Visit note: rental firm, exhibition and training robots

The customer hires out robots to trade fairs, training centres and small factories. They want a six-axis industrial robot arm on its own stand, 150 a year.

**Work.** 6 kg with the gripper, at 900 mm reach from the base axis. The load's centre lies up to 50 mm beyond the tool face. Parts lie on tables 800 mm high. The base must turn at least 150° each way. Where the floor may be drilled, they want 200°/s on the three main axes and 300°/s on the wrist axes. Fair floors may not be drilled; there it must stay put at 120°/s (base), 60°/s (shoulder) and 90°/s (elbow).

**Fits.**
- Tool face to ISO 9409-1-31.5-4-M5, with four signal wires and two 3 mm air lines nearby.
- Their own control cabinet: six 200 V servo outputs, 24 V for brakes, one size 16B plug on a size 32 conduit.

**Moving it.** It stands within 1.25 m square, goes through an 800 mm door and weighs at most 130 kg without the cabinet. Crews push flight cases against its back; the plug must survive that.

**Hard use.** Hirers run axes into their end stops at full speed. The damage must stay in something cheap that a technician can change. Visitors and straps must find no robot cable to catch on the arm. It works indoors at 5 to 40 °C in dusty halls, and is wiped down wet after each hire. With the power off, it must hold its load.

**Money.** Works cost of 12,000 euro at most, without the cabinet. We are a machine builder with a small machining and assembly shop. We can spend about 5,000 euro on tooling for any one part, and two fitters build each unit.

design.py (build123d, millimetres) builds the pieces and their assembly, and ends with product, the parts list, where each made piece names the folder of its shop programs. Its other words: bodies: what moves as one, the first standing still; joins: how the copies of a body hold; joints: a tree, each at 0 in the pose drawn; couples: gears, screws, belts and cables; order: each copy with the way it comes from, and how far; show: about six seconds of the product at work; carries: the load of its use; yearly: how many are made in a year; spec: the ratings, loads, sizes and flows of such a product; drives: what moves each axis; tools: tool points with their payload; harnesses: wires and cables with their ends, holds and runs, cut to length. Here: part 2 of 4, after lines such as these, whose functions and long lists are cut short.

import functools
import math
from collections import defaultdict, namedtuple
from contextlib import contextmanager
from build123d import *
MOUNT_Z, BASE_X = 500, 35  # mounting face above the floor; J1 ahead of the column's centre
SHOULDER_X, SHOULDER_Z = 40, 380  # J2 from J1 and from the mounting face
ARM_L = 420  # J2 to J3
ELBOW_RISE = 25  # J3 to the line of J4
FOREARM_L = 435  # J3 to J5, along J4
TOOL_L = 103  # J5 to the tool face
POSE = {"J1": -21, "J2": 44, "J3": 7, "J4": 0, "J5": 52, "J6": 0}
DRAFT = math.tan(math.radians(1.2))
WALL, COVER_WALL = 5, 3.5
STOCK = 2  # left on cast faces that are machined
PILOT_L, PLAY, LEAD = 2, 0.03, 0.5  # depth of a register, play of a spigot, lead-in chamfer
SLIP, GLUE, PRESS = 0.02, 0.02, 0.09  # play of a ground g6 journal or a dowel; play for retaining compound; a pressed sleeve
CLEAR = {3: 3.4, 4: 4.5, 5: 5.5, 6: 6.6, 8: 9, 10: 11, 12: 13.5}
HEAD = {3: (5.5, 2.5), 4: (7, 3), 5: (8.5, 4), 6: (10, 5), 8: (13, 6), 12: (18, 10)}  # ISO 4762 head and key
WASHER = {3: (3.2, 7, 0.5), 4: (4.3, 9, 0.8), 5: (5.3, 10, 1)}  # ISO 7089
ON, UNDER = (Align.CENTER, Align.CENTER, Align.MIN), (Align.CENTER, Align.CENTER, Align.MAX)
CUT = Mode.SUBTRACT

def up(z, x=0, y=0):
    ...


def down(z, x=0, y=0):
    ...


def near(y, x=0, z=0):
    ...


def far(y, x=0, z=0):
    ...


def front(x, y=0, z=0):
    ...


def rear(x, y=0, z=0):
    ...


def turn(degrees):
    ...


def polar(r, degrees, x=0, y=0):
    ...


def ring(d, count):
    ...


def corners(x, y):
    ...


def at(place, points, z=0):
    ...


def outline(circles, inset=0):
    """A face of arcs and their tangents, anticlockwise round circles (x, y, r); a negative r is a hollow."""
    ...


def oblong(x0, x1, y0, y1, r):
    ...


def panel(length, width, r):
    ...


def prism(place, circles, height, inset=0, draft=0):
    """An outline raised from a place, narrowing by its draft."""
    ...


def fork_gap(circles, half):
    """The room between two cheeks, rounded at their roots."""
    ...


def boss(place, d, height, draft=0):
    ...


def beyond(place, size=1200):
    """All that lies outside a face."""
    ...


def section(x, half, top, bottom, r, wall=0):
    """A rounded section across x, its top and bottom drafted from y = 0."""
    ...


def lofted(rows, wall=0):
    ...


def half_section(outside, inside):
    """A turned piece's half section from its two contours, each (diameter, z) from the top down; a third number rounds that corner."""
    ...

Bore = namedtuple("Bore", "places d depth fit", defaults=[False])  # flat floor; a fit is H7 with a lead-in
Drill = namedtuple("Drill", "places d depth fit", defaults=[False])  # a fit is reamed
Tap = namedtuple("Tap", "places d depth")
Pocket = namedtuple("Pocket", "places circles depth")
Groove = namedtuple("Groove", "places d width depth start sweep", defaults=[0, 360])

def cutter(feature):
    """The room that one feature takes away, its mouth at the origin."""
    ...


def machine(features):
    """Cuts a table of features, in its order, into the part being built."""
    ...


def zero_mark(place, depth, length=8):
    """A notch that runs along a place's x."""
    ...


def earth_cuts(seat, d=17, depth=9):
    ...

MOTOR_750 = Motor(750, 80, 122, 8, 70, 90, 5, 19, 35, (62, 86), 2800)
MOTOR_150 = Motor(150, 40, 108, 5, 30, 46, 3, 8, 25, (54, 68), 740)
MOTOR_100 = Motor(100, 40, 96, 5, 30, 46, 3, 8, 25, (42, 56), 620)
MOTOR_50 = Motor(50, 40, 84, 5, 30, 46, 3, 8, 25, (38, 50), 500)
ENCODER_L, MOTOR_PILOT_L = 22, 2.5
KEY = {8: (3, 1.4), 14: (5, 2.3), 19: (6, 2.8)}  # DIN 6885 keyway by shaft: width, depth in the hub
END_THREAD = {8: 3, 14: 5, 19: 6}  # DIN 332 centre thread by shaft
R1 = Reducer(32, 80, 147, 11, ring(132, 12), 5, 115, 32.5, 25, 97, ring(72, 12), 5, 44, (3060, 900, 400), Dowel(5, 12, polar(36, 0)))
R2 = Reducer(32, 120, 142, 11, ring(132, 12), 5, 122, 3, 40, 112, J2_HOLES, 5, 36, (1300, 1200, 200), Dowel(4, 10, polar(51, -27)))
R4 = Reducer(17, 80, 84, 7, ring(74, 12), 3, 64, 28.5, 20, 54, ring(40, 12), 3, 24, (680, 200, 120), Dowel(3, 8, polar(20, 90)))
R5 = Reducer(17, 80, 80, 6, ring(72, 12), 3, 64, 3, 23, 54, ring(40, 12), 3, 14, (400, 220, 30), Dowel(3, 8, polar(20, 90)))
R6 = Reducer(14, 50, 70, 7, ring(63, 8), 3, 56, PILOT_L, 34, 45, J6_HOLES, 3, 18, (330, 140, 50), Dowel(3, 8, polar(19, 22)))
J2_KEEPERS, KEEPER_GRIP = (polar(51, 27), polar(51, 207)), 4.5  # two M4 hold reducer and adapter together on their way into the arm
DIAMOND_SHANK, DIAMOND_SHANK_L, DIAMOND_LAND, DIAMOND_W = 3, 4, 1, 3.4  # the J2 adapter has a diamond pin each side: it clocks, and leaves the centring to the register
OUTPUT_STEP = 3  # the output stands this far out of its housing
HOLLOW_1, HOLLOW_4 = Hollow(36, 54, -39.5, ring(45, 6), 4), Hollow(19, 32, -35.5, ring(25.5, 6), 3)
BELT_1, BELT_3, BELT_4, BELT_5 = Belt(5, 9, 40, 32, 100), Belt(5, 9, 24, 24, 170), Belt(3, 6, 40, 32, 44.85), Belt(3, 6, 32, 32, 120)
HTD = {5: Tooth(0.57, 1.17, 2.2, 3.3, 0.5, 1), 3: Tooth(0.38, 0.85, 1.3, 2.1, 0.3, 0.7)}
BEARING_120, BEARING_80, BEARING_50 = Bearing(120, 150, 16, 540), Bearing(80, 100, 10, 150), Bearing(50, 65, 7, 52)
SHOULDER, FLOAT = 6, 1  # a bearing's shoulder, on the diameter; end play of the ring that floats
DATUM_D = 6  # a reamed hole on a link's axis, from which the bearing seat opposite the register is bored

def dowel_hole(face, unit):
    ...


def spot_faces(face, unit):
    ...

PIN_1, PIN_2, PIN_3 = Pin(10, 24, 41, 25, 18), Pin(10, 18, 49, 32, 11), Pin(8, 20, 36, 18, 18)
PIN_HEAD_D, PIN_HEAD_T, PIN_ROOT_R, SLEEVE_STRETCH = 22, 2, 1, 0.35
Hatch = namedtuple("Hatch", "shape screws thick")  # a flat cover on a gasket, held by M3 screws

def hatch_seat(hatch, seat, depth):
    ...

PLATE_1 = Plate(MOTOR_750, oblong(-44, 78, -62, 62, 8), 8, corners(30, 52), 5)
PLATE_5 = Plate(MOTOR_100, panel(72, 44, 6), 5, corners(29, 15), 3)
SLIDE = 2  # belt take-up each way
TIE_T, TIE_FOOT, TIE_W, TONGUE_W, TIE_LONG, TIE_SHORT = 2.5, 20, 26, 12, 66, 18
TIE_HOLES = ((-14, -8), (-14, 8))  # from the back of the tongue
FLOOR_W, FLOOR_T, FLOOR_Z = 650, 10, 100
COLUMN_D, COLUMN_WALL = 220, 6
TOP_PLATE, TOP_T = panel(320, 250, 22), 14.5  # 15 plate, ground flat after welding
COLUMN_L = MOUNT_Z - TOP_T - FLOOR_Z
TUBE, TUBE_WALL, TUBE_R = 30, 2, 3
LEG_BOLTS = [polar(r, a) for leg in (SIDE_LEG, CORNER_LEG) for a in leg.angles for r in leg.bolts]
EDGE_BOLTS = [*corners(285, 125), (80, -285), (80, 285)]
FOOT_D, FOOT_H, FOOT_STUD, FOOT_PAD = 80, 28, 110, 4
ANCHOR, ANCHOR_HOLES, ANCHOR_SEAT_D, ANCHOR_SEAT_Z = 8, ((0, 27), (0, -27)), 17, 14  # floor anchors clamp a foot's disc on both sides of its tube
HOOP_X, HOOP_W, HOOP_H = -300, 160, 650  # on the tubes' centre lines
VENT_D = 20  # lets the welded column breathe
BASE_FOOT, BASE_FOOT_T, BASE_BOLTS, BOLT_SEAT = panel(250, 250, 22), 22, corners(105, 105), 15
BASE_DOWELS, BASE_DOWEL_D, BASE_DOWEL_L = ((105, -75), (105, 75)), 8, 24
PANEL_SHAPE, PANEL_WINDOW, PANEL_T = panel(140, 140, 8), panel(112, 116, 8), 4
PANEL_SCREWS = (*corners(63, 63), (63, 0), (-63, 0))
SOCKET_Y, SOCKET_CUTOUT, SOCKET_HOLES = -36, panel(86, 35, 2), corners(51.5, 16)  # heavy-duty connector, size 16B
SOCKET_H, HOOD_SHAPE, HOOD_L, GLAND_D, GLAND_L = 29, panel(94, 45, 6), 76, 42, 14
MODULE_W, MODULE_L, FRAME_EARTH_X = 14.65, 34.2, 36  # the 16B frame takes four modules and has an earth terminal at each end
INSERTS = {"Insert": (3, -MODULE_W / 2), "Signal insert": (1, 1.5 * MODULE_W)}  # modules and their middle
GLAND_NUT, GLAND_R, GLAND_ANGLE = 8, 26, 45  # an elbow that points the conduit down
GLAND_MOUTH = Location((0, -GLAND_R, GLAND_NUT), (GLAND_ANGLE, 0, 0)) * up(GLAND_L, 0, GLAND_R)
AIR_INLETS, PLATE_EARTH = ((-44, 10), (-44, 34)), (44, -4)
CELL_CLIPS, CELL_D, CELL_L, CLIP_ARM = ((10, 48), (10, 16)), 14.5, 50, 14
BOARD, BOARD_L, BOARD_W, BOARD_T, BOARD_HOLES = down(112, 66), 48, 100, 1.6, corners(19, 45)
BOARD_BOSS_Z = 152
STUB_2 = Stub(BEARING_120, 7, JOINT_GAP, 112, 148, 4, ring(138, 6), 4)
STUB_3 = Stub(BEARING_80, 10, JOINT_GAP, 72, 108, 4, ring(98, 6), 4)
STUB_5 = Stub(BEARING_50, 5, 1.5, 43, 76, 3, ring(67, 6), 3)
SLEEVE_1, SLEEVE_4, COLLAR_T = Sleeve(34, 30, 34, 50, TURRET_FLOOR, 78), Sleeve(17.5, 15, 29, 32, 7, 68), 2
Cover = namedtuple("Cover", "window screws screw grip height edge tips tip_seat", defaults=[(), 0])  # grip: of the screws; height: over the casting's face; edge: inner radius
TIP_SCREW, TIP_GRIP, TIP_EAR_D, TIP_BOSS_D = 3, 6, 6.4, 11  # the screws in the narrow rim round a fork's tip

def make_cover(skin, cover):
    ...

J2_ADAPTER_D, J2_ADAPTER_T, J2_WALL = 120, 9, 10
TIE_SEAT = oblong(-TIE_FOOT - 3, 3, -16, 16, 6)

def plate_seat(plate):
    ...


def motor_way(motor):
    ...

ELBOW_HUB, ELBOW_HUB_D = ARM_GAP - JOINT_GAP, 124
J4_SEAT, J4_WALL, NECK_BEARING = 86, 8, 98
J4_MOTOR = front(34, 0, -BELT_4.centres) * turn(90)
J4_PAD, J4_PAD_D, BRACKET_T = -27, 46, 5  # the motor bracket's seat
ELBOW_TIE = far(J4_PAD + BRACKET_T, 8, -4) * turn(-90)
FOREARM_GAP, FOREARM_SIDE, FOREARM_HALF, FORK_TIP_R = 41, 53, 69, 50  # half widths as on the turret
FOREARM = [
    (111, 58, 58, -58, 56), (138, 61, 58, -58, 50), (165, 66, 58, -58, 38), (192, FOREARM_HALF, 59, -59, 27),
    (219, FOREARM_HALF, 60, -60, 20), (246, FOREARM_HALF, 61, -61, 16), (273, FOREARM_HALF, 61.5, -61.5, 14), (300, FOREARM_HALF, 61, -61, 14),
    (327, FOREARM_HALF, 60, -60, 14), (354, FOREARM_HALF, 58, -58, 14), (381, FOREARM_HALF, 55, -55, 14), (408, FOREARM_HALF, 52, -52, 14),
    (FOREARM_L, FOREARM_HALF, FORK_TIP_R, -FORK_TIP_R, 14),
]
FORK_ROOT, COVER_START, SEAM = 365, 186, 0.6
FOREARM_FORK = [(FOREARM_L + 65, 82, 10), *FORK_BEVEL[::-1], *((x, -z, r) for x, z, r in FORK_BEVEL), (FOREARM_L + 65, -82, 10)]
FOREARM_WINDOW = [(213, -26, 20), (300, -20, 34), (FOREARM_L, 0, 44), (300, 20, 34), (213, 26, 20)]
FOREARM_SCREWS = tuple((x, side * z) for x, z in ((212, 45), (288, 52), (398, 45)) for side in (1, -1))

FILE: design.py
FOREARM_TIP_SCREWS = tuple(polar(45, a, FOREARM_L) for a in (-35, 35))
FOREARM_SEATS = near(-FOREARM_SIDE), far(FOREARM_SIDE)
FOREARM_COVER = Cover(FOREARM_WINDOW, FOREARM_SCREWS, 3, 6, FOREARM_HALF - FOREARM_SIDE, 10, FOREARM_TIP_SCREWS, 7)
J4_FACE, NECK_WALL = J4_SEAT + R4.out_z, SLEEVE_4.above
J5_CHEEK = 2 * R5.screw  # the wall that the reducer is screwed to
J5_SEAT = near(-FOREARM_GAP - J5_CHEEK, FOREARM_L)
J5_UNIT = J5_SEAT * down(R5.flange)
J5_STUB = far(FOREARM_GAP + STUB_5.wall, FOREARM_L)
J5_FLOOR = -39
J5_MOTOR = near(J5_FLOOR, FOREARM_L - BELT_5.centres)
J5_BELT = J5_SEAT * turn(180) * up(13)
NECK_TIE = near(J5_FLOOR, 228, -5) * turn(90)
FORK_TIE = far(FOREARM_GAP + STUB_5.wall, 352, 22) * turn(-90)
FOREARM_EARTH = far(50, 374, -24)
FORK_SEAT, FORK_HOLE = front(FORK_ROOT - STOCK), 50  # the driver's way to the J4 screws
FORK_HATCH = Hatch(panel(58, 58, 6), corners(23, 23), 2)
J5_BUFFER_D, J5_BUFFER_L, J5_BUFFER_SUNK = 12, 8, 6  # the wrist's nose meets them
J5_BUFFERS = at(front(FORK_ROOT), ((0, 37), (0, -37)))
TOOL_SOCKET, TOOL_AIR = up(58, 196), [up(58, 222, y) for y in (10, -10)]
FITTINGS = [TOOL_SOCKET, *TOOL_AIR]
J4_SCREW_SEAT = Bore([front(J4_FACE + NECK_WALL + STOCK)], 48, STOCK)  # faced from behind, through the sleeve's bore

FOREARM_CUTS = {
    "reducer recess": Bore([rear(NECK_BEARING)], R4.body + 3, J4_FACE - PILOT_L - NECK_BEARING),
    "J4 register": Bore([rear(J4_FACE - PILOT_L)], R4.out_d, PILOT_L, True),
    "sleeve collar": Bore([rear(J4_FACE)], SLEEVE_4.collar + 1, COLLAR_T),
    "sleeve bore": Bore([rear(J4_FACE + COLLAR_T)], SLEEVE_4.seat, NECK_WALL + 1, True),
    "J4 screw holes": Drill(at(rear(J4_FACE), R4.out_holes), CLEAR[R4.out_screw], NECK_WALL + STOCK + 1),
    "J4 dowel hole": dowel_hole(rear(J4_FACE), R4),
    "J4 zero mark": zero_mark(near(-ELBOW_HUB, FOREARM[0][0] - 4), 4),
    "J5 zero mark": zero_mark(up(FORK_TIP_R, FOREARM_L, 2 - FOREARM_GAP) * turn(-90), 3),
    "J5 reducer seat": Bore([near(-FOREARM_SIDE, FOREARM_L)], R5.od + 2, FOREARM_SIDE - FOREARM_GAP - J5_CHEEK),
    "J5 reducer bore": Bore([J5_SEAT], R5.body, J5_CHEEK + 1, True),
    "J5 reducer threads": Tap(at(J5_SEAT, R5.holes), R5.screw, J5_CHEEK + 2),
    "motor plate seat": Pocket([J5_MOTOR * up(STOCK)], plate_seat(PLATE_5), STOCK),
    "J5 motor way": Pocket([J5_MOTOR], motor_way(MOTOR_100), WALL + 1),
    "motor plate threads": Tap(at(J5_MOTOR, PLATE_5.slots), PLATE_5.screw, WALL + 2),
    "bracket seats": Pocket([NECK_TIE * up(STOCK), FORK_TIE * up(STOCK)], TIE_SEAT, STOCK),
    "bracket slot": Pocket([NECK_TIE * up(STOCK)], oblong(-7, 8, -18, 18, 6), WALL + STOCK + 1),
    "bracket threads": Tap(at(NECK_TIE, TIE_HOLES) + at(FORK_TIE, TIE_HOLES), 4, 8),
    "stub axle seat": Bore([far(FOREARM_SIDE, FOREARM_L)], R5.od + 2, FOREARM_SIDE - FOREARM_GAP - STUB_5.wall),
    "stub axle bore": Bore([J5_STUB], STUB_5.bearing.bore + SHOULDER, STUB_5.wall + 1, True),
    "stub axle threads": Tap(at(J5_STUB, STUB_5.holes), STUB_5.screw, STUB_5.wall + 2),
    "cover threads": Tap([p for seat in FOREARM_SEATS for p in at(seat, FOREARM_SCREWS + FOREARM_TIP_SCREWS)], 3, 7),
    **earth_cuts(FOREARM_EARTH, depth=11),
    "hatch seat": hatch_seat(FORK_HATCH, FORK_SEAT, STOCK + 1),
    "hatch bore": Bore([FORK_SEAT], FORK_HOLE, WALL + 2),
    "hatch threads": Tap(at(FORK_SEAT, FORK_HATCH.screws), 3, WALL + 2),
    "buffer seats": Bore([p * up(1) for p in J5_BUFFERS], J5_BUFFER_D + 0.1, J5_BUFFER_SUNK + 1),
    "fitting seats": Bore([p * up(4) for p in FITTINGS], 19, 4),
    "fitting threads": Tap(FITTINGS, 10, 12),
}


@functools.cache
def forearm_skin():
    """The forearm with its two covers."""
    with BuildPart() as skin:
        add(lofted(FOREARM))
        upper = Face(section(*FOREARM[-1])).split(Plane.XY)
        revolve(upper, Axis((FOREARM_L, 0, 0), (0, 1, 0)), 180)
    return skin.part


def cover_bay(seat, start=COVER_START):
    return seat * Solid.make_box(400, 200, 40, Plane((start, -100, 0)))


def forearm_gap():
    return fork_gap(FOREARM_FORK, FOREARM_GAP)


@functools.cache
def forearm_room():
    floor = FOREARM_GAP + STUB_5.wall + STOCK
    with BuildPart() as room:
        add(lofted(FOREARM, WALL))
        add([cover_bay(seat * up(-WALL - 1), COVER_START - WALL) for seat in FOREARM_SEATS], mode=CUT)
        add(beyond(rear(FOREARM[0][0] + NECK_WALL)), mode=CUT)
        add(boss(front(J4_FACE + NECK_WALL + STOCK), R4.out_d + 6, 10))
        add(prism(near(FOREARM_SIDE), FOREARM_WINDOW, 2 * FOREARM_SIDE))
        add(prism(near(floor), FOREARM_FORK, floor + FOREARM_GAP + J5_CHEEK + STOCK, -WALL), mode=CUT)
        add(prism(near(J5_FLOOR + WALL), oblong(208, FOREARM_L, -70, 70, 5), WALL + STOCK), mode=CUT)  # the belt side's floor
        add(prism(FORK_TIE * up(STOCK), TIE_SEAT, -13, 1), mode=CUT)
        add([boss(p * up(-8), 22, 10) for p in FITTINGS], mode=CUT)
        add(prism(FORK_SEAT, FORK_HATCH.shape, -WALL - 1, -3), mode=CUT)
        add([boss(p * down(0), J5_BUFFER_D + 8, J5_BUFFER_SUNK + WALL) for p in J5_BUFFERS], mode=CUT)
        add(boss(FOREARM_EARTH * down(STOCK), 12, 8), mode=CUT)
        add([boss(p * down(0), d, 13) for d, spots in ((9, FOREARM_SCREWS), (TIP_BOSS_D, FOREARM_TIP_SCREWS)) for seat in FOREARM_SEATS for p in at(seat, spots)], mode=CUT)
    return room.part


def make_forearm():
    with BuildPart() as forearm:
        add(forearm_skin())
        with Locations(front(NECK_BEARING)):  # spigot and shoulder of the neck bearing
            Cylinder((BEARING_80.bore - PLAY) / 2, BEARING_80.width, align=ON)
        chamfer(forearm.edges().sort_by(Axis.X)[0], LEAD)
        with Locations(front(NECK_BEARING + BEARING_80.width)):
            Cylinder((BEARING_80.bore + SHOULDER) / 2, WALL, align=ON)
        for hollow in (*map(cover_bay, FOREARM_SEATS), forearm_gap(), forearm_room()):
            add(hollow, mode=CUT)
        machine({**FOREARM_CUTS, "J4 screw seat": J4_SCREW_SEAT})
    return forearm.part


def forearm_cover_skin():
    bay = prism(FOREARM_SEATS[0], oblong(COVER_START + SEAM, 600, -100, 100, 5), 30, draft=DRAFT)
    return FOREARM_SEATS[0].inverse() * (forearm_skin() & bay).solid()


def make_forearm_cover():
    return make_cover(forearm_cover_skin(), FOREARM_COVER)


# ---------------------------------------------------------------- wrist body: origin on J5, x along J6
WRIST_HUB, NOSE_D, NOSE_L = FOREARM_GAP - STUB_5.gap, 78, 67
J6_SEAT, J6_ADAPTER_T, J5_WALL = 48, 8, 6
J6_WALL, J6_WAY = 10, MOTOR_50.frame + 5  # the ring that the J6 unit is screwed to, and the square way through it for the motor
J5_FACE = near(J5_UNIT.position.Y + R5.out_z)
J6_MOTOR = front(J6_SEAT)
J6_UNIT = front(J6_SEAT + J6_ADAPTER_T)
# A cranked strap reaches from the barrel's rear wall over the J6 motor and out through the stub axle, where it carries the wrist lead's spool
STRAP_SEAT, STRAP_T, STRAP_W, STRAP_HOLES = front(-42), 2, 10, ((-4, 0), (4, 0))
STRAP_START, STRAP_CRANK, STRAP_RISE, STRAP_TIP = -9, 24, 36, 63
STRAP_EARTH = front(STRAP_CRANK, 0, 24)
SPOOL, SPOOL_D, SPOOL_WALL, SPOOL_H, SPOOL_WINDOW = far(52), 34, 3, 12.5, 16
SPOOL_TIE, BAR_NOTCH = Vector(11, 53.5, -5), (12, 6)  # the lead is tied to a bar inside the drum; width and depth of the tie's notch
CHANNEL_W, CHANNEL_H, CHANNEL_R, CHANNEL_SWEEP = 6, 7.5, 17, 145  # a roofed channel leads it out through the wall, so the turns meet only a smooth drum
CHANNEL_CENTRE, GUIDE_T, GUIDE_SWEEP = (SPOOL_TIE.X - CHANNEL_R, 1), 1.6, 43  # its outer wall runs on like a snail's shell
SPOOL_RELIEF = oblong(0, 20, 9, 20, 2)  # under the drum, where the lead's ends turn down to the motor
SPOOL_SCREW_Z, SPOOL_GRIP, POST_X = 6.5, 3, STRAP_SEAT.position.X + STRAP_RISE - STRAP_T

WRIST_CUTS = {
    "J5 reducer recess": Bore([near(-WRIST_HUB)], R5.body + 2, WRIST_HUB + J5_FACE.position.Y - PILOT_L),
    "J5 register": Bore([J5_FACE * up(PILOT_L)], R5.out_d, PILOT_L, True),
    "J5 screw holes": Drill(at(J5_FACE, R5.out_holes), CLEAR[R5.out_screw], J5_WALL + STOCK + 1),
    "J5 dowel hole": dowel_hole(J5_FACE, R5),
    "datum hole": Drill([J5_FACE], DATUM_D, J5_WALL + STOCK + 1, True),
    "J5 zero mark": zero_mark(near(-WRIST_HUB, 0, FORK_TIP_R - 1) * turn(90), 7),
    "J6 zero mark": zero_mark(front(NOSE_L, R6.od / 2 - 2), 3),
    "bearing shoulder": Bore([far(WRIST_HUB)], BEARING_50.od - SHOULDER, 17),
    "bearing seat": Bore([far(WRIST_HUB)], BEARING_50.od + GLUE, BEARING_50.width, True),
    "J5 screw seats": spot_faces(J5_FACE * down(-J5_WALL), R5),
    "J6 unit bore": Bore([front(NOSE_L)], R6.od, NOSE_L - J6_SEAT, True),
    "J6 threads": Tap(at(J6_MOTOR, R6.holes), R6.screw, 11),
    "strap seat": Bore([STRAP_SEAT * up(STOCK)], 22, STOCK),
    "strap threads": Tap(at(STRAP_SEAT, STRAP_HOLES), 3, 5),
}


@functools.cache
def wrist_skin():
    with BuildPart() as skin:
        add([boss(side(0), 2 * FORK_TIP_R, WRIST_HUB, DRAFT) for side in (near, far)])
        fillet([face.edge() for face in skin.faces().filter_by(Axis.Y)], 2)
        add(boss(front(0), NOSE_D, NOSE_L))
    return skin.part


@functools.cache
def wrist_room():
    half = J6_WAY / 2
    with BuildPart() as room:
        add(boss(far(-half), 2 * (FORK_TIP_R - WALL), half + WRIST_HUB - BEARING_50.width - 4))
        add(beyond(front(J6_SEAT - J6_WALL)), mode=CUT)
        fillet(room.edges().filter_by(lambda edge: edge.geom_type == GeomType.CIRCLE), 3)
        add(prism(front(0), panel(J6_WAY, J6_WAY, 6), NOSE_L))
        add(boss(STRAP_SEAT * down(STOCK), 19, 8), mode=CUT)
    return room.part


def make_wrist_body():
    with BuildPart() as wrist:
        add(wrist_skin())
        add(wrist_room(), mode=CUT)
        machine(WRIST_CUTS)
    return wrist.part


# ---------------------------------------------------------------- the links in the pose
BASE = up(MOUNT_Z, BASE_X)
TURRET = BASE * turn(POSE["J1"])
UPPER_ARM = TURRET * Location((SHOULDER_X, 0, SHOULDER_Z), (0, POSE["J2"] - 90, 0))
ELBOW_LINK = UPPER_ARM * Location((ARM_L, 0, 0), (0, 90 - POSE["J3"], 0)) * up(ELBOW_RISE)
FOREARM_LINK = ELBOW_LINK * Location((0, 0, 0), (POSE["J4"], 0, 0))
WRIST = FOREARM_LINK * Location((FOREARM_L, 0, 0), (0, POSE["J5"], 0))


# ---------------------------------------------------------------- turned and milled inner pieces
def make_turned(contours, features=None):
    with BuildPart() as piece:
        revolve(half_section(*contours), Axis.Z)
        machine(features or {})
    return piece.part


STUB_PLAY = 0.12  # lets a stub axle find the reducer's axis before it is tightened
STUB_CHAMFER = 1.5


def stub_contours(stub, grinding=0):
    pilot, journal, shoulder = stub.bearing.bore + SHOULDER - STUB_PLAY, stub.bearing.bore - SLIP + 2 * grinding, FLOAT - stub.wall - stub.gap
    end, lead = shoulder - FLOAT - stub.bearing.width, LEAD + grinding
    outside = [(stub.od, stub.flange), (stub.od, 0), (pilot, 0), (pilot, shoulder + LEAD), (pilot - 2 * LEAD, shoulder), (journal, shoulder), (journal, end + lead), (journal - 2 * lead, end)]
    return outside, [(stub.bore + 2 * STUB_CHAMFER, stub.flange), (stub.bore, stub.flange - STUB_CHAMFER), (stub.bore, end + STUB_CHAMFER), (stub.bore + 2 * STUB_CHAMFER, end)]


def jacking_spots(stub):
    return [polar(math.hypot(*stub.holes[0]), angle) for angle in (60, 240)]


def stub_cuts(stub):
    return {
        "screw holes": Drill(at(up(stub.flange), stub.holes), CLEAR[stub.screw], stub.flange + 0.5),
        "jacking threads": Tap(at(up(stub.flange), jacking_spots(stub)), stub.screw, stub.flange + 1.5),
    }


# Acetal liners cover each stub axle and its screws, so that the harness slides only on their rounded lips; z = 0 bears on the axle's flange.
# Those of J2 and J3 are screwed to the axle's jacking threads, and the small one of J5 is pressed in
Liner = namedtuple("Liner", "stub wall fit collar lip_r")  # fit: over the axle's bore
LINER_2, LINER_3, LINER_5 = Liner(STUB_2, 4, -0.4, 6.5, 3), Liner(STUB_3, 4, -0.3, 6.5, 3), Liner(STUB_5, 2, PRESS, 4.5, 1)
LINER_LIP, LINER_GRIP = 3, 2.5  # the lip stands beyond the axle's end
CUP_BORE, CUP_H, CUP_ENTRY = 72, 14.5, (-155, 51)  # the J5 liner is also the cup of the wrist lead's spiral; start and sweep of the gap in its wall


def liner_contours(liner):
    stub = liner.stub
    od, bore = stub.bore + liner.fit, stub.bore - 2 * liner.wall
    lip, top = stub_contours(stub)[0][-1][1] - stub.flange - LINER_LIP, CUP_H if liner == LINER_5 else liner.collar
    cup = [(CUP_BORE, top), (CUP_BORE, liner.collar)] if liner == LINER_5 else []
    outside = [(stub.od, top), (stub.od, 0), (od, 0), (od, lip + LEAD), (od - 2 * LEAD, lip)]
    return outside, [*cup, (bore, liner.collar, liner.lip_r), (bore, lip, liner.lip_r)]


def liner_cuts(liner):
    stub, spots = liner.stub, jacking_spots(liner.stub)
    pockets = {"screw head pockets": Bore(at(down(0), stub.holes), 2 * stub.screw, stub.screw + 0.3)}
    if liner == LINER_5:
        return pockets | {"entry": Groove([up(CUP_H)], CUP_BORE + 2, 4, CUP_H - liner.collar, *CUP_ENTRY)}
    return pockets | {
        "counterbores": Bore(at(up(liner.collar), spots), 2 * stub.screw, liner.collar - LINER_GRIP),
        "screw holes": Drill(at(up(LINER_GRIP), spots), CLEAR[stub.screw], LINER_GRIP + 0.5),
    }


def pin_contours(pin):
    """The pin hangs from z = 0, neck up; only the J2 pin hangs neck down, from a head."""
    neck, shank, end = pin.d - PLAY, pin.shank - PLAY, -pin.length
    if pin == PIN_2:
        step = -pin.sunk
        top = [(PIN_HEAD_D, PIN_HEAD_T), (PIN_HEAD_D, 0), (shank, 0), (shank, step + LEAD), (shank - 2 * LEAD, step), (neck, step, PIN_ROOT_R)]
    else:
        step = end + pin.sunk
        top = [(neck - 2 * LEAD, 0), (neck, -LEAD), (neck, step, PIN_ROOT_R), (shank - 2 * LEAD, step), (shank, step - LEAD)]
    return [*top, (top[-1][0], end + LEAD), (top[-1][0] - 2 * LEAD, end)], [(0, top[0][1]), (0, end)]


def pin_cuts(pin):
    return {"pulling thread": Tap([up(pin_contours(pin)[0][0][1])], 4, 6)}

def adapter_contours(d, top, register, bore, motor):
    """The motor's flange lies on z = 0, the reducer sits in the register at the top."""
    outside = [(d - PLAY - 2 * LEAD, top), (d - PLAY, top - LEAD), (d - PLAY, LEAD), (d - PLAY - 2 * LEAD, 0)]
    seat = MOTOR_PILOT_L + 0.5
    return outside, [(register + 2 * LEAD, top), (register, top - LEAD), (register, top - PILOT_L), (bore, top - PILOT_L), (bore, seat), (motor.pilot, seat), (motor.pilot, LEAD), (motor.pilot + 2 * LEAD, 0)]


J2_ADAPTER = adapter_contours(J2_ADAPTER_D, J2_ADAPTER_T + PILOT_L, R2.out_d, R2.hub + 4, MOTOR_750)
J6_ADAPTER = adapter_contours(R6.od, J6_ADAPTER_T, R6.body, R6.hub + 4, MOTOR_50)
J2_O_RING, J6_O_RING, SQUEEZE = (74, 2), (35, 1.5), 0.78  # bore and cord; the groove's depth in cords


def adapter_cuts(top, o_ring, holes, screw, motor):
    bore, cord = o_ring
    return {
        "O-ring groove": Groove([up(top - PILOT_L)], bore + cord, 1.4 * cord, SQUEEZE * cord),
        "screw holes": Drill(at(up(top), holes), CLEAR[screw], top + 0.5),
        "motor threads": Tap(at(up(top - PILOT_L), ring(motor.pcd, 4)), motor.screw, top),
    }


J2_ADAPTER_CUTS = {
    **adapter_cuts(J2_ADAPTER_T + PILOT_L, J2_O_RING, R2.out_holes, R2.out_screw, MOTOR_750),
    "dowel hole": Drill([up(J2_ADAPTER_T, *R2.dowel.spot)], DIAMOND_SHANK, J2_ADAPTER_T + 1, True),
    "keeper holes": Drill(at(up(J2_ADAPTER_T), J2_KEEPERS), CLEAR[4], J2_ADAPTER_T + 0.5),
    "keeper counterbores": Bore([p * down(0) for p in at(up(0), J2_KEEPERS)], 8, J2_ADAPTER_T - KEEPER_GRIP),
}
J6_ADAPTER_CUTS = adapter_cuts(J6_ADAPTER_T, J6_O_RING, R6.holes, R6.screw, MOTOR_50)


def pulley_d(belt):
    return round(belt.teeth * belt.pitch / math.pi - 2 * HTD[belt.pitch].land, 2)


def motor_side(belt):
    return belt._replace(teeth=belt.motor_teeth)


def groove_flank(belt):
    """Of the groove that lies along x: the centres of its root arc and of the tip arc that joins this to the pulley's rim."""
    tooth, r = HTD[belt.pitch], pulley_d(belt) / 2
    root, tip, apart = r - tooth.depth + tooth.groove / 2, r - tooth.tip, tooth.groove / 2 + tooth.tip
    return Vector(root, 0), Vector(polar(tip, math.degrees(math.acos((root**2 + tip**2 - apart**2) / (2 * root * tip)))))


def tooth_gaps(belt):
    tooth, (root, tip) = HTD[belt.pitch], groove_flank(belt)
    flank, rim = (tip + toward.normalized() * tooth.tip for toward in (root - tip, tip))
    outside = rim + Vector(tooth.depth, 0)
    with BuildSketch() as gap:
        with BuildLine():
            RadiusArc(flank, rim, -tooth.tip)
            Line(rim, outside)
            mirror(about=Plane.XZ)
            ThreePointArc(flank, root - Vector(tooth.groove / 2, 0), (flank.X, -flank.Y))
            Line(outside, (outside.X, -outside.Y))
        make_face()
    with BuildSketch() as gaps:
        with Locations(*(turn((k + 0.5) * 360 / belt.teeth) for k in range(belt.teeth))):
            add(gap.sketch)
    return gaps.sketch


Pulley = namedtuple("Pulley", "belt hollow length web")  # z = 0 bears on the reducer's input end; the screws' heads lie on the web
PULLEY_1, PULLEY_4 = Pulley(BELT_1, HOLLOW_1, 11.5, 7), Pulley(BELT_4, HOLLOW_4, 8, 8)


def pulley_contours(pulley):
    d, hollow = pulley_d(pulley.belt), pulley.hollow
    recess = [(hollow.end_d, pulley.length), (hollow.end_d, pulley.web)] if pulley.web < pulley.length else []
    return [(d, pulley.length), (d, -PILOT_L)], [*recess, (hollow.bore, pulley.web), (hollow.bore, 0), (hollow.end_d, 0), (hollow.end_d, 0.3 - PILOT_L), (hollow.end_d + 0.6, -PILOT_L)]


def pulley_cuts(pulley):
    return {"screw holes": Drill(at(down(0), pulley.hollow.holes), CLEAR[pulley.hollow.screw], pulley.web + 0.5)}


def make_hollow_pulley(pulley):
    with BuildPart() as wheel:
        revolve(half_section(*pulley_contours(pulley)), Axis.Z)
        extrude(tooth_gaps(pulley.belt), pulley.length, both=True, mode=CUT)
        machine(pulley_cuts(pulley))
    return wheel.part


def sleeve_contours(sleeve):
    tight = sleeve.seat + PRESS
    outside = [(tight - 1, sleeve.above), (tight, sleeve.above - 1), (tight, COLLAR_T), (sleeve.collar, COLLAR_T), (sleeve.collar, 0), (sleeve.d, 0), (sleeve.d, -sleeve.below)]
    return outside, [(sleeve.bore + 0.8, sleeve.above), (sleeve.bore, sleeve.above - 1), (sleeve.bore, 1 - sleeve.below), (sleeve.bore + 0.8, -sleeve.below)]


# tool face to ISO 9409-1-31.5-4-M5; z = 0 bears on the J6 output
TOOL_T, TOOL_D, TOOL_SPIGOT, TOOL_SPIGOT_L, TOOL_RECESS, TOOL_PCD, TOOL_GRIP = TOOL_L - J6_SEAT - J6_ADAPTER_T - R6.out_z, 50, 40, 5, 20, 31.5, 5
TOOL_FLANGE = (
    [(TOOL_SPIGOT - 1, TOOL_T), (TOOL_SPIGOT, TOOL_T - LEAD), (TOOL_SPIGOT, TOOL_T - TOOL_SPIGOT_L), (TOOL_D - 1, TOOL_T - TOOL_SPIGOT_L), (TOOL_D, TOOL_T - TOOL_SPIGOT_L - LEAD), (TOOL_D, -PILOT_L)],
    [(TOOL_RECESS + 1, TOOL_T), (TOOL_RECESS, TOOL_T - LEAD), (TOOL_RECESS, 0), (R6.out_d, 0), (R6.out_d, LEAD - PILOT_L), (R6.out_d + 1, -PILOT_L)],
)
TOOL_FLANGE_CUTS = {
    "screw holes": Drill(at(up(TOOL_T), R6.out_holes), CLEAR[R6.out_screw], TOOL_T + 0.5),
    "counterbores": Bore(at(up(TOOL_T), R6.out_holes), 6, TOOL_T - TOOL_GRIP),
    "tool threads": Tap(at(up(TOOL_T), ring(TOOL_PCD, 4)), 5, TOOL_T + 2),
    "pin hole": Drill([up(TOOL_T, TOOL_PCD / 2)], 5, 8, True),
    "J6 zero mark": zero_mark(up(TOOL_T - TOOL_SPIGOT_L, TOOL_D / 2), 5),
    "J6 dowel hole": dowel_hole(down(0), R6),
}


def plate_cuts(plate):
    top, motor = up(plate.thick), plate.motor
    slot = [(-SLIDE, 0, CLEAR[plate.screw] / 2), (SLIDE, 0, CLEAR[plate.screw] / 2)]
    return {
        "motor pilot": Bore([top], motor.pilot, plate.thick + 0.5, True),
        "motor threads": Tap(at(top, ring(motor.pcd, 4)), motor.screw, plate.thick + 2),
        "slots": Pocket(at(top, plate.slots), slot, plate.thick + 0.5),
        **({"bracket threads": Tap(at(up(plate.thick, BASE_TIE_X), TIE_HOLES), 4, plate.thick + 2)} if plate == PLATE_1 else {}),
    }


def make_motor_plate(plate):
    with BuildPart() as piece:
        extrude(outline(plate.circles), plate.thick, dir=(0, 0, 1))
        machine(plate_cuts(plate))
    return piece.part


BASE_TIE_X = 80  # from the J1 motor
ANGLE_W, ANGLE_Z = 50, (-66, -10)  # the J4 motor's bracket, in the elbow housing's coordinates
ANGLE_CORNER = (J4_MOTOR.position.X + BRACKET_T, J4_PAD)
J4_BRACKET_CUTS = {
    "motor pilot": Bore([J4_MOTOR * up(BRACKET_T)], MOTOR_150.pilot, BRACKET_T + 0.5, True),
    "motor threads": Tap(at(J4_MOTOR, ring(MOTOR_150.pcd, 4), BRACKET_T), MOTOR_150.screw, BRACKET_T + 1.5),
    "cable notch": Pocket([front(ANGLE_CORNER[0])], oblong(-21, 32, -24, 0, 6), BRACKET_T + 0.5),
    "slots": Pocket([p * down(-BRACKET_T) for p in at(ELBOW_TIE, TIE_HOLES)], [(-SLIDE, 0, CLEAR[4] / 2), (SLIDE, 0, CLEAR[4] / 2)], BRACKET_T + 0.5),
}


def make_j4_motor_bracket():
    x, y = ANGLE_CORNER
    with BuildPart() as bracket:
        with BuildSketch(Plane.XY.offset(ANGLE_Z[0])):
            with Locations((x, y)):
                Rectangle(ANGLE_W, BRACKET_T, align=(Align.MAX, Align.MIN))
                Rectangle(BRACKET_T, ANGLE_W, align=(Align.MAX, Align.MIN))
        extrude(amount=ANGLE_Z[1] - ANGLE_Z[0])
        machine(J4_BRACKET_CUTS)
    return bracket.part


TIE_NECK = 7  # the foot is as narrow as the tongue this far from the bend
TIE_HEAD, TIE_SLOTS = oblong(-7, 0, -TIE_W / 2, TIE_W / 2, 1), [oblong(x - 1.5, x + 1.5, -2.5, 2.5, 0.5) for x in (-53, -42, -31, -20)]  # from the tongue's tip


def make_tie_bracket(length):
    with BuildPart() as bracket:
        with BuildSketch(Plane.XZ) as side:
            Polygon((-TIE_FOOT, 0), (0, 0), (0, length), (-TIE_T, length), (-TIE_T, TIE_T), (-TIE_FOOT, TIE_T), align=None)
            fillet(side.vertices().sort_by_distance((0, 0))[0], 2 * TIE_T)
            fillet(side.vertices().sort_by_distance((-TIE_T, TIE_T))[0], TIE_T)
        extrude(amount=TONGUE_W / 2, both=True)
        extrude(outline(oblong(-TIE_FOOT, -TIE_NECK, -TIE_W / 2, TIE_W / 2, 3)), TIE_T, dir=(0, 0, 1))
        with Locations(*TIE_HOLES):
            Hole(CLEAR[4] / 2)
        tip = Location(Plane((0, 0, length), (0, 0, 1), (-1, 0, 0)))
        if length == TIE_SHORT:
            add(prism(tip, TIE_HEAD, TIE_T))
        else:
            add([prism(tip, slot, TIE_T) for slot in TIE_SLOTS], mode=CUT)
    return bracket.part


STRAP_CUTS = {"earth and spool threads": Tap([STRAP_EARTH, up(STRAP_RISE, SPOOL.position.Y + SPOOL_SCREW_Z)], 3, STRAP_T + 2)}


def make_wrist_tie_bracket():
    inner, under = STRAP_CRANK - STRAP_T, STRAP_RISE - STRAP_T
    with BuildPart() as strap:
        with BuildSketch(Plane.XZ) as side:
            Polygon((STRAP_START, 0), (STRAP_CRANK, 0), (STRAP_CRANK, under), (STRAP_TIP, under), (STRAP_TIP, STRAP_RISE), (inner, STRAP_RISE), (inner, STRAP_T), (STRAP_START, STRAP_T), align=None)
            for radius, spots in ((2 * STRAP_T, [(STRAP_CRANK, 0), (inner, STRAP_RISE)]), (STRAP_T, [(inner, STRAP_T), (STRAP_CRANK, under)])):
                fillet([side.vertices().sort_by_distance(spot)[0] for spot in spots], radius)
        extrude(amount=STRAP_W / 2, both=True)
        with Locations(*STRAP_HOLES):
            Hole(CLEAR[3] / 2)
        machine(STRAP_CUTS)
    return strap.part


SPOOL_SCREW = rear(POST_X - SPOOL_GRIP, 0, SPOOL_SCREW_Z)


def make_j5_cable_spool():
    bar = SPOOL_TIE.X - CHANNEL_W / 2
    with BuildPart() as spool:
        Cylinder(SPOOL_D / 2, SPOOL_H, align=ON)
        with BuildSketch():  # the lead's well outside the bar; the window and the strap's seat inside it
            Circle(SPOOL_D / 2 - SPOOL_WALL)
            split(bisect_by=Plane.YZ.offset(bar))
            add(outline(oblong(POST_X + STRAP_T, bar - SPOOL_WALL, -SPOOL_WINDOW / 2, SPOOL_WINDOW / 2, 2)))
            with Locations((POST_X + STRAP_T, 0)):
                Rectangle(2 * STRAP_T, STRAP_W + 0.4)
        extrude(amount=SPOOL_H, mode=CUT)
        with Locations(up(SPOOL_H - BAR_NOTCH[1], bar - SPOOL_WALL, (SPOOL_WINDOW - BAR_NOTCH[0]) / 2)):
            Box(2 * SPOOL_WALL, *BAR_NOTCH, align=ON, mode=CUT)
        centre = up(0, CHANNEL_CENTRE[0], -CHANNEL_CENTRE[1])
        add(centre * up(CHANNEL_H) * cutter(Groove([], 2 * CHANNEL_R, CHANNEL_W, CHANNEL_H, -CHANNEL_SWEEP, CHANNEL_SWEEP - 5)), mode=CUT)
        add(centre * up(SPOOL_H) * cutter(Groove([], 2 * CHANNEL_R + CHANNEL_W + GUIDE_T / 2, GUIDE_T, SPOOL_H, -GUIDE_SWEEP, GUIDE_SWEEP)))
        add(prism(up(0), SPOOL_RELIEF, CHANNEL_H / 2), mode=CUT)
        add([boss(SPOOL_SCREW, 6.2, SPOOL_D / 2), boss(SPOOL_SCREW * down(0), CLEAR[3], SPOOL_GRIP)], mode=CUT)
    return spool.part


CONNECTOR_PLATE_CUTS = {
    "socket and clip threads": Tap(at(up(PANEL_T, 0, SOCKET_Y), SOCKET_HOLES) + at(up(PANEL_T, 0, -CLIP_ARM), CELL_CLIPS), 4, PANEL_T + 2),
    "earth thread": Tap([up(PANEL_T, *PLATE_EARTH)], 4, PANEL_T + 2),
    "air inlet threads": Tap(at(up(PANEL_T), AIR_INLETS), 10, PANEL_T + 2),
}


def make_connector_plate():
    with BuildPart() as plate:
        with BuildSketch():
            add(outline(PANEL_SHAPE))
            add(up(0, 0, SOCKET_Y) * outline(SOCKET_CUTOUT), mode=CUT)
            with Locations(*PANEL_SCREWS):
                Circle(CLEAR[4] / 2, mode=CUT)
        extrude(amount=PANEL_T)
        machine(CONNECTOR_PLATE_CUTS)
    return plate.part


def make_encoder_board():
    with BuildPart() as board:
        Box(BOARD_L, BOARD_W, BOARD_T, align=ON)
        with Locations(*BOARD_HOLES):
            Hole(1.6)
    return board.part


# ---------------------------------------------------------------- stand
TOP_PLATE_CUTS = {
    "robot threads": Tap(at(up(TOP_T, BASE_X), BASE_BOLTS), 12, TOP_T + 4),
    "dowel holes": Drill(at(up(TOP_T, BASE_X), BASE_DOWELS), BASE_DOWEL_D, TOP_T + 2, True),
}


def make_floor_plate():
    with BuildPart() as plate:
        with BuildSketch():
            RectangleRounded(FLOOR_W, FLOOR_W, 4)
            Circle(VENT_D / 2, mode=CUT)
            with Locations(*LEG_BOLTS, *EDGE_BOLTS):
                Circle(CLEAR[8] / 2 + 0.5, mode=CUT)
        extrude(amount=FLOOR_T)
    return plate.part


def make_column():
    with BuildPart() as column:
        Cylinder(COLUMN_D / 2, COLUMN_L, align=ON)
        Hole(COLUMN_D / 2 - COLUMN_WALL)
    return column.part


def make_top_plate():
    with BuildPart() as plate:
        extrude(outline(TOP_PLATE), TOP_T, dir=(0, 0, 1))
        machine(TOP_PLATE_CUTS)
    return plate.part


def square_tube(start, end, mitres=(0, 0)):
    """Along x; a mitre leans its cut toward +x with rising y."""
    with BuildPart() as tube:
        with BuildSketch(Plane.YZ.offset(start - TUBE)):
            RectangleRounded(TUBE, TUBE, TUBE_R)
            RectangleRounded(TUBE - 2 * TUBE_WALL, TUBE - 2 * TUBE_WALL, TUBE_R - TUBE_WALL, mode=CUT)
        extrude(amount=end - start + 2 * TUBE)
        add([beyond(up(0, start) * turn(-mitres[0]) * rear(0)), beyond(up(0, end) * turn(-mitres[1]) * front(0))], mode=CUT)
    return tube.part


SPACER_D, FOOT_SPACER_D = 14, 20  # sleeves keep the bolts and the nuts of the feet from crushing the tubes
FOOT_SPACER_L = TUBE - TUBE_WALL + 1  # passes the lower wall and bears on the upper one, whatever the tube's tolerance


def make_outrigger(leg):
    with BuildPart() as outrigger:
        add(square_tube(leg.start, leg.end))
        with Locations(*[(x, 0) for x in leg.bolts]):
            Hole(CLEAR[8] / 2)
        add([boss(up(0, x), SPACER_D + 0.5, TUBE) for x in leg.bolts], mode=CUT)
        add(boss(down(0, leg.foot), FOOT_SPACER_D + 0.5, TUBE), mode=CUT)
        with Locations((leg.foot, 0)):
            Hole(CLEAR[12] / 2)
        for x in leg.spare:
            with Locations((x, 0)):
                Hole(CLEAR[10] / 2)
    return outrigger.part


HOOP_POST, HOOP_RAIL = (0, HOOP_H, (0, 45)), (-HOOP_W / 2, HOOP_W / 2, (-45, 45))


def make_hoop_post():
    return square_tube(*HOOP_POST)


def make_hoop_rail():
    return square_tube(*HOOP_RAIL)


# ---------------------------------------------------------------- bought parts
Plug = namedtuple("Plug", "name across along depth")
POWER_PLUG = {80: Plug("Mini-Fit 2x3", 14.2, 10, 9.5), 60: Plug("Mini-Fit 2x3", 14.2, 10, 9.5), 40: Plug("Micro-Fit 2x3", 10.3, 7.3, 6.5)}
ENCODER_PLUG, SOCKET_RIM = Plug("JST GH 6", 9.2, 4.6, 3.5), 0.6


def make_motor_case(motor):
    """The flange's face on z = 0, windings, brake and encoder below it, sockets toward +x."""
    body = motor.length - ENCODER_L
    flute = motor.frame - 2 * (ring(motor.pcd, 4)[0][0] - HEAD[motor.screw][0] / 2 - 0.8)
    with BuildPart() as case:
        with BuildSketch():
            RectangleRounded(motor.frame, motor.frame, motor.frame / 10)
        extrude(amount=-body)
        with BuildSketch(Plane.XY.offset(-motor.flange)):
            with GridLocations(motor.frame, motor.frame, 2, 2):
                RectangleRounded(flute, flute, 3)
        extrude(amount=-body, mode=CUT)
        with Locations(*ring(motor.pcd, 4)):
            Hole(CLEAR[motor.screw] / 2)
        Cylinder(0.36 * motor.frame, motor.length, align=UNDER)
        fillet(case.edges().sort_by(Axis.Z)[0], 3)
        Cylinder((motor.pilot - PLAY) / 2, MOTOR_PILOT_L, align=ON)
        Cylinder(motor.shaft / 2 + 0.05, 60, mode=CUT)
        for plug, z in zip((POWER_PLUG[motor.frame], ENCODER_PLUG), motor.sockets):
            with Locations(front(motor.frame / 2 + SOCKET_RIM, 0, -z)):
                Box(plug.across + 2, plug.along + 2, 2, align=UNDER)
                Box(plug.across, plug.along, plug.depth, align=UNDER, mode=CUT)
    return case.part


def key(shaft, z0, z1, play=0.0):
    width, height = KEY[shaft]
    return Solid.make_box(shaft / 2 + height - play, width, z1 - z0, Plane((0, -width / 2, z0)))


def end_thread(motor):
    return Tap([up(motor.shaft_l)], END_THREAD[motor.shaft], 2.5 * END_THREAD[motor.shaft])


def make_motor_shaft(motor):
    with BuildPart() as shaft:
        add(boss(up(-29.9), motor.shaft, 29.9 + motor.shaft_l))
        chamfer(shaft.edges().sort_by(Axis.Z)[-1], LEAD)
        add(key(motor.shaft, 7, motor.shaft_l - 1, 0.2))
        machine({"end thread": end_thread(motor)})
    return shaft.part


def pocket_z(unit):
    return max(2, unit.out_z - 24)


def make_reducer_housing(unit):
    with BuildPart() as housing:
        add(boss(up(-unit.depth), unit.body - PLAY, unit.depth + unit.out_z - OUTPUT_STEP))
        chamfer(housing.edges().filter_by(GeomType.CIRCLE), LEAD)
        Cylinder((unit.od - PLAY) / 2, unit.flange, align=ON)
        with Locations(*unit.holes):
            Hole(CLEAR[unit.screw] / 2)
        add(boss(up(pocket_z(unit)), unit.out_d + 0.2, unit.out_z), mode=CUT)
        add(boss(up(2 if unit is R2 else -unit.depth), unit.hub + 0.2, 2 * unit.out_z + unit.depth), mode=CUT)
    return housing.part


def on_output(unit, spots):
    """The places on an output that meet these spots of the face screwed to it."""
    return at(up(unit.out_z), [(x, -y) for x, y in spots])


def output_threads(unit):
    threads = {"link": Tap(at(up(unit.out_z), unit.out_holes), unit.out_screw, 2 * unit.out_screw + 1)}
    return threads | {"keepers": Tap(on_output(unit, J2_KEEPERS), 4, 9)} if unit is R2 else threads


def make_reducer_output(unit):
    with BuildPart() as output:
        add(boss(up(pocket_z(unit) + 0.1), unit.out_d - PLAY, unit.out_z - pocket_z(unit) - 0.1))
        chamfer(output.edges().filter_by(GeomType.CIRCLE), LEAD)
        add(boss(up(0), unit.hub + 0.2, unit.out_z - (0 if unit in (R1, R2, R4) else 3)), mode=CUT)
        machine({**output_threads(unit), "dowel hole": Drill(on_output(unit, [unit.dowel.spot]), unit.dowel.d + SLIP, unit.dowel.length / 2 + 0.5)})
    return output.part


def input_threads(hollow):
    return Tap(at(down(hollow.end_z), hollow.holes), hollow.screw, 6.2)


def make_hollow_input(unit, hollow):
    with BuildPart() as shaft:
        add(boss(up(hollow.end_z), unit.hub, unit.out_z - 1 - hollow.end_z))
        add(boss(up(hollow.end_z), hollow.end_d - PLAY, -unit.depth - 0.3 - hollow.end_z))
        Hole(hollow.bore / 2)
        add([boss(p * down(0), hollow.screw, input_threads(hollow).depth) for p in input_threads(hollow).places], mode=CUT)
    return shaft.part


def make_input_shaft(unit, d, length):
    with BuildPart() as shaft:
        add(boss(up(-unit.depth), unit.hub, unit.depth + unit.out_z - 3.1))
        Cylinder(d / 2, length, align=UNDER)
        chamfer(shaft.edges().sort_by(Axis.Z)[0], LEAD)
        add(key(d, 1 - length, -unit.depth - 1, 0.2))
    return shaft.part


HUB_WEB = 3  # a wave generator's hub is drawn against the end of the motor's shaft by a screw through this web


def make_wave_generator(unit, motor, start):
    """z = 0 is the motor's flange."""
    screw, web = END_THREAD[motor.shaft], motor.shaft_l + HUB_WEB
    with BuildPart() as hub:
        add(boss(up(start), unit.hub, web + screw - start))
        chamfer(hub.edges().sort_by(Axis.Z)[-1], LEAD)
        Hole(CLEAR[screw] / 2)
        add([boss(up(0), motor.shaft + SLIP, motor.shaft_l), key(motor.shaft, start, motor.shaft_l), boss(up(web), HEAD[screw][0] + 2, screw)], mode=CUT)
    return hub.part


def pulley_thread(belt, bore):
    return Tap([far(pulley_d(belt) / 2)], 3, (pulley_d(belt) - bore) / 2)


def make_keyed_pulley(belt, bore, flanged=True):
    face, rim = belt.width + 1, HTD[belt.pitch].rim
    with BuildPart() as pulley:
        Cylinder(pulley_d(belt) / 2, face)
        extrude(tooth_gaps(belt), face, both=True, mode=CUT)
        if flanged:
            with Locations((0, 0, (face + rim) / 2), (0, 0, -(face + rim) / 2)):
                Cylinder(pulley_d(belt) / 2 + 2, rim)
        Hole(bore / 2)
        add([key(bore, -face, face), boss(far(0), 3, pulley_d(belt))], mode=CUT)
    return pulley.part


def belt_path(belt):
    """The pitch radii, the lean of the spans, and half the belt: round the driven pulley, along a span and round the motor's pulley."""
    big, small = (teeth * belt.pitch / (2 * math.pi) for teeth in (belt.teeth, belt.motor_teeth))
    lean = math.asin((big - small) / belt.centres)
    return big, small, lean, (big * (math.pi / 2 + lean), belt.centres * math.cos(lean), small * (math.pi / 2 - lean))


def belt_teeth(belt):
    return round(2 * sum(belt_path(belt)[-1]) / belt.pitch)


def make_belt(belt):
    """The driven pulley turns about the origin, the motor's lies along x."""
    tooth, (big, small, lean, (wrap, span, _)) = HTD[belt.pitch], belt_path(belt)

    def spot(s, h):
        if s > wrap + span:
            return polar(small + h, 90 - math.degrees(lean + (s - wrap - span) / small), belt.centres)
        return polar(max(s - wrap, 0), -math.degrees(lean), *polar(big + h, 180 - math.degrees(min(s, wrap) / big)))

    flank = [(-0.3, 0), (-0.2, 0.3), (0.2, 0.3), (0.3, 0)]
    upper = [spot((k + 0.5 + u) * belt.pitch, 0.03 - tooth.land - h * belt.pitch) for k in range(belt_teeth(belt) // 2) for u, h in flank]
    teeth = upper + [(x, -y) for x, y in upper[::-1]]
    back = outline([(0, 0, big + tooth.back), (belt.centres, 0, small + tooth.back)])
    with BuildPart() as band:
        extrude(up(-belt.width / 2) * Face(back.outer_wire(), [Wire.make_polygon(teeth)]), belt.width, dir=(0, 0, 1))
    return band.part


def make_bearing(bearing):
    """Both rings, and the seals that lie sunk between them."""
    bore, od, width, _ = bearing
    with BuildPart() as rings:
        add(make_bush(bore, od, width))
        chamfer(rings.edges().filter_by(GeomType.CIRCLE), 0.3)
        machine({"seals": Groove([up(width), down(0)], (bore + od) / 2, (od - bore) / 6, 0.6)})
    return rings.part


def make_o_ring(bore, cord):
    with BuildPart() as seal:
        Torus((bore + cord) / 2, cord / 2)
    return seal.part


def hexagon(flats, z0, z1):
    return Solid.extrude(Face(Wire.make_polygon([(*polar(flats / math.sqrt(3), 60 * k), z0) for k in range(6)])), (0, 0, z1 - z0))


def make_screw(d, length):
    with BuildPart() as screw:
        Cylinder(HEAD[d][0] / 2, d, align=ON)
        chamfer(screw.edges().sort_by(Axis.Z)[-1], d / 10)
        Cylinder(d / 2, length, align=UNDER)
        add(hexagon(HEAD[d][1], 0.45 * d, d), mode=CUT)
    return screw.part


def make_sems_screw(d, length):
    """A socket screw with a captive washer; z = 0 is the washer's underside."""
    _, od, thick = WASHER[d]
    with BuildPart() as screw:
        add(up(thick) * make_screw(d, length))
        Cylinder(od / 2, thick, align=ON)
    return screw.part


def make_button_screw():  # ISO 7380 M3 x 8
    with BuildPart() as screw:
        Cylinder(2.85, 1.65, align=ON)
        fillet(screw.edges().sort_by(Axis.Z)[-1], 1.4)
        Cylinder(1.5, 8, align=UNDER)
        add(hexagon(2, 0.6, 1.65), mode=CUT)
    return screw.part


def make_rod(d, length, lead=LEAD):
    """A dowel pin or a buffer."""
    with BuildPart() as rod:
        Cylinder(d / 2, length, align=ON)
        chamfer(rod.edges().filter_by(GeomType.CIRCLE), lead)
    return rod.part


def make_dowel(d, length):
    return make_rod(d, length, d / 10)


def make_diamond_pin():
    """The shoulder lies on z = 0; the shank is ground to p6; the head, ground to g6, bears along y only."""
    d, head, shank = R2.dowel.d - SLIP / 2, R2.dowel.length / 2, DIAMOND_SHANK + 0.012
    flank = [(DIAMOND_LAND / 2, -d / 2), (DIAMOND_W / 2, 0), (DIAMOND_LAND / 2, d / 2)]
    with BuildPart() as pin:
        Cylinder(d / 2, head, align=ON)
        chamfer(pin.edges().sort_by(Axis.Z)[-1], LEAD)
        with BuildSketch():
            Polygon(*flank, *[(-x, -y) for x, y in flank], align=None)
        extrude(amount=head, mode=Mode.INTERSECT)
        Cylinder(shank / 2, DIAMOND_SHANK_L, align=UNDER)
        chamfer(pin.edges().sort_by(Axis.Z)[0], DIAMOND_SHANK / 10)
    return pin.part


SET_SCREW_L = 5


def make_set_screw():
    with BuildPart() as screw:
        Cylinder(1.5, SET_SCREW_L, align=UNDER)
        add(hexagon(1.5, -2, 0), mode=CUT)
    return screw.part


def make_bolt(length):
    with BuildPart() as bolt:
        add(hexagon(13, 0, 5.3))
        Cylinder(4, length, align=UNDER)
    return bolt.part


def make_nut(d, flats, height):
    with BuildPart() as nut:
        add(hexagon(flats, 0, height))
        Hole(d / 2)
    return nut.part


def make_foot():
    with BuildPart() as foot:
        revolve(half_section([(10, FOOT_H + FOOT_STUD), (12, FOOT_H + FOOT_STUD - 1), (12, 21), (26, 21), (34, 18), (FOOT_D - 12, 16), (FOOT_D - 3, 13), (FOOT_D, 9), (FOOT_D, FOOT_PAD)], [(0, FOOT_H + FOOT_STUD), (0, FOOT_PAD)]), Axis.Z)
        add(hexagon(17, 21, FOOT_H))
        add([boss(p, ANCHOR_SEAT_D, FOOT_H) for p in at(up(ANCHOR_SEAT_Z), ANCHOR_HOLES)], mode=CUT)
        with Locations(*ANCHOR_HOLES):
            Hole(CLEAR[ANCHOR] / 2)
    return foot.part


def make_foot_pad():
    with BuildPart() as pad:
        Cylinder(FOOT_D / 2 - 1, FOOT_PAD, align=ON)
        with Locations(*ANCHOR_HOLES):
            Hole(CLEAR[ANCHOR] / 2)
    return pad.part


def make_bush(bore, od, length):
    return make_turned([[(d, length), (d, 0)] for d in (od, bore)])


def make_stop_sleeve(pin):
    return make_bush(pin.d - SLEEVE_STRETCH, pin.buffer, pin.length - pin.sunk)


STANDOFF_L = BOARD_BOSS_Z - BOARD.position.Z


def make_standoff():
    with BuildPart() as standoff:
        add(hexagon(5.5, 0, STANDOFF_L))
        Cylinder(1.5, 6, align=UNDER)
        add(boss(down(STANDOFF_L), 3, 8), mode=CUT)
    return standoff.part


FITTING_IN, FITTING_OUT = 12, 11


def make_bulkhead(bore, through):
    """A panel socket or a push-in air union with an M10 x 1 body."""
    with BuildPart() as fitting:
        add(hexagon(13, 0, 5))
        add(boss(up(-FITTING_IN), 10, FITTING_IN + FITTING_OUT))
        add(boss(down(FITTING_OUT), bore, FITTING_IN + FITTING_OUT if through else 7), mode=CUT)
    return fitting.part


INSERT_Z = -2
LATCH_PEGS = [side(sign * 22.5, x, SOCKET_H + 9) for side, sign in ((near, -1), (far, 1)) for x in (-32, 32)]


def make_socket_housing():
    with BuildPart() as housing:
        extrude(outline(panel(113, 43, 4)), 4, dir=(0, 0, 1))
        extrude(outline(HOOD_SHAPE), SOCKET_H, dir=(0, 0, 1))
        Box(4 * MODULE_W, MODULE_L, SOCKET_H, align=ON, mode=CUT)
        with Locations(*SOCKET_HOLES):
            Hole(CLEAR[4] / 2)
        for side in (turn(0), turn(180)):  # the latches' cheeks
            add([prism(side * near(-22.5, x), [(0, 12, 6), (0, SOCKET_H + 9, 5)], 2) for x in (-32, 32)])
        add([boss(p, 5, 3) for p in LATCH_PEGS], mode=CUT)
    return housing.part


def make_insert(name):
    with BuildPart() as insert:
        with Locations(up(INSERT_Z)):
            Box(INSERTS[name][0] * MODULE_W, MODULE_L, SOCKET_H - INSERT_Z, align=ON)
    return insert.part


def make_hood():
    with BuildPart() as hood:
        add(prism(up(SOCKET_H), HOOD_SHAPE, HOOD_L))
        fillet(hood.faces().sort_by(Axis.Z)[-1].edges(), 4)
        add([boss(p, 5, 3) for p in LATCH_PEGS])
    return hood.part


def make_conduit_gland():
    with BuildPart() as gland:
        add(hexagon(GLAND_D + 2, 0, GLAND_NUT))
        with BuildSketch(Plane.XY.offset(GLAND_NUT)):
            Circle(GLAND_D / 2)
        revolve(axis=Axis((0, -GLAND_R, GLAND_NUT), (1, 0, 0)), revolution_arc=GLAND_ANGLE)
        add(boss(GLAND_MOUTH * up(-GLAND_L), GLAND_D, GLAND_L))
    return gland.part


def make_cell():
    with BuildPart() as cell:
        add(boss(front(-CELL_L / 2, -CLIP_ARM, CELL_D / 2 + 1), CELL_D, CELL_L))
    return cell.part


def make_cell_clip():
    with BuildPart() as clip:
        add(boss(front(-6, -CLIP_ARM, CELL_D / 2 + 1), CELL_D + 1.8, 12))
        add(prism(up(0), oblong(-6, 6, -CLIP_ARM, 5, 1), 2))
        add(boss(front(-6, -CLIP_ARM, CELL_D / 2 + 1), CELL_D, 12), mode=CUT)
        Hole(CLEAR[4] / 2)
    return clip.part


# ---------------------------------------------------------------- where each copy goes, in the order of assembly
PLACES, BODIES, JOINS, STEPS = defaultdict(list), defaultdict(list, base=[]), [], [[]]


def point(frame, x=0, y=0, z=0):
    return [round(v, 4) for v in (frame * Location((x, y, z))).position]


def way(frame, x=0, y=0, z=1):
    return [round(v, 7) for v in ((frame * Location((x, y, z))).position - frame.position).normalized()]


def copy(piece, body, place):
    PLACES[piece].append(place)
    BODIES[body].append(f"{piece}-{len(PLACES[piece])}")
    return BODIES[body][-1]


def step(names, source, travel):
    """They come in against the z axis of source; the first of a group just lies there."""
    STEPS[-1].append({"put": names, **({"from": way(source), "travel": travel} if any("put" in s for s in STEPS[-1]) else {})})
    return names


def put(piece, body, places, travel=60, source=None):
    places = places if isinstance(places, list) else [places]
    return step([copy(piece, body, p) for p in places], source or places[0], travel)[0]


def screws(d, length, body, face, points, grip):
    return put(f"Screw M{d}x{length}", body, at(face, points, grip), 2 * length + 12)


@contextmanager
def group(name, source, travel):
    STEPS.append([])
    yield
    steps = STEPS.pop()
    STEPS[-1].append({"group": name, "steps": steps})
    step([f"@{name}"], source, travel)


def fit_reducer(joint, place, housing, output, input_turn=0):
    names = [copy(f"{joint} reducer housing", housing, place), copy(f"{joint} reducer output", output, place)]
    if joint not in ("J2", "J6"):
        names.append(copy(f"{joint} reducer input", f"{joint} input", place * turn(input_turn)))
    step(names, place * (down(0) if joint == "J2" else up(0)), 60)


def fit_wave_generator(joint, screw_l):
    """It is keyed and screwed to the motor's shaft before the reducer goes over it."""
    motor, place, *_ = MOTORS[joint]
    put(f"{joint} reducer input", f"{joint} rotor", place)
    screws(END_THREAD[motor.shaft], screw_l, f"{joint} rotor", place, [(0, 0)], motor.shaft_l + HUB_WEB)


def fit_dowel(d, length, body, place, owner):
    """The pin's middle lies at the place."""
    JOINS.append([put(f"Dowel {d}x{length}", body, place * up(-length / 2), 30), owner, "press"])


def pin_link(unit, body, face, owner):
    fit_dowel(*unit.dowel[:2], body, face * up(0, *unit.dowel.spot), owner)


def clock_output(joint, unit, face):
    """Turns the output to the dowel in the link's face."""
    PLACES[f"{joint} reducer output"][0] = face * down(unit.out_z)


SEMS_SCREWS = {}

def fasten(d, length, body, face, points):
    name = f"Sems screw M{d}x{length}"
    SEMS_SCREWS[name] = d, length
    put(name, body, at(face, points), 2 * length + 12)


def fasten_link(unit, body, face, wall, screw_l):
    fasten(unit.out_screw, screw_l, body, face * down(-wall), unit.out_holes)


MOTORS, PULLEYS = {}, defaultdict(list)


def fit_motor(joint, motor, body, place, screw_l):
    names = step([copy(f"Motor {motor.watts} W", body, place), copy(f"Motor {motor.watts} W shaft", f"{joint} rotor", place)], place * down(0), 60)
    screws(motor.screw, screw_l, body, place * down(0), ring(motor.pcd, 4), motor.flange)
    MOTORS[joint] = motor, place, names, body


def pulley_name(belt, flanged):
    return f"{'Pulley' if flanged else 'Plain pulley'} {belt.pitch}M {belt.motor_teeth if flanged else belt.teeth}"


def fit_pulley(joint, body, belt, bore, place):
    PULLEYS[joint].append(put(pulley_name(belt, body == "rotor"), f"{joint} {body}", place, 40))
    put("Set screw", f"{joint} {body}", place * far(bore / 2 + SET_SCREW_L), 40)


def fit_belt(joint, body, place):
    """The loose belt is looped round the motor's flanged pulley on the bench, and slides onto the plain pulley as the motor goes in."""
    STEPS[-1].append({"put": [copy(f"{joint} belt", body, place)], "in_place": "wound"})


def fasten_plate(plate, body, face, screw_l):
    fasten(plate.screw, screw_l, body, face, plate.slots)


def fit_bearing(bearing, place, casting, body):
    """A joint's floating bearing: retaining compound holds one ring to this casting; the other ring stays with the link before it, and is free to slide in its seat."""
    JOINS.append([put(f"Bearing {bearing.bore}", body, place, 40), casting, "glue"])


def fit_stub(joint, stub, body, place, screw_l):
    put(f"{joint} stub axle", body, place, 80)
    screws(stub.screw, screw_l, body, place, stub.holes, stub.flange)


def fit_liner(piece, joint, stub, body):
    seat = PLACES[f"{joint} stub axle"][0] * up(stub.flange)
    name = put(piece, body, seat, 80)
    if stub == STUB_5:
        JOINS.append([name, f"{joint} stub axle-1", "press"])
    else:
        screws(stub.screw, 6, body, seat, jacking_spots(stub), LINER_GRIP)
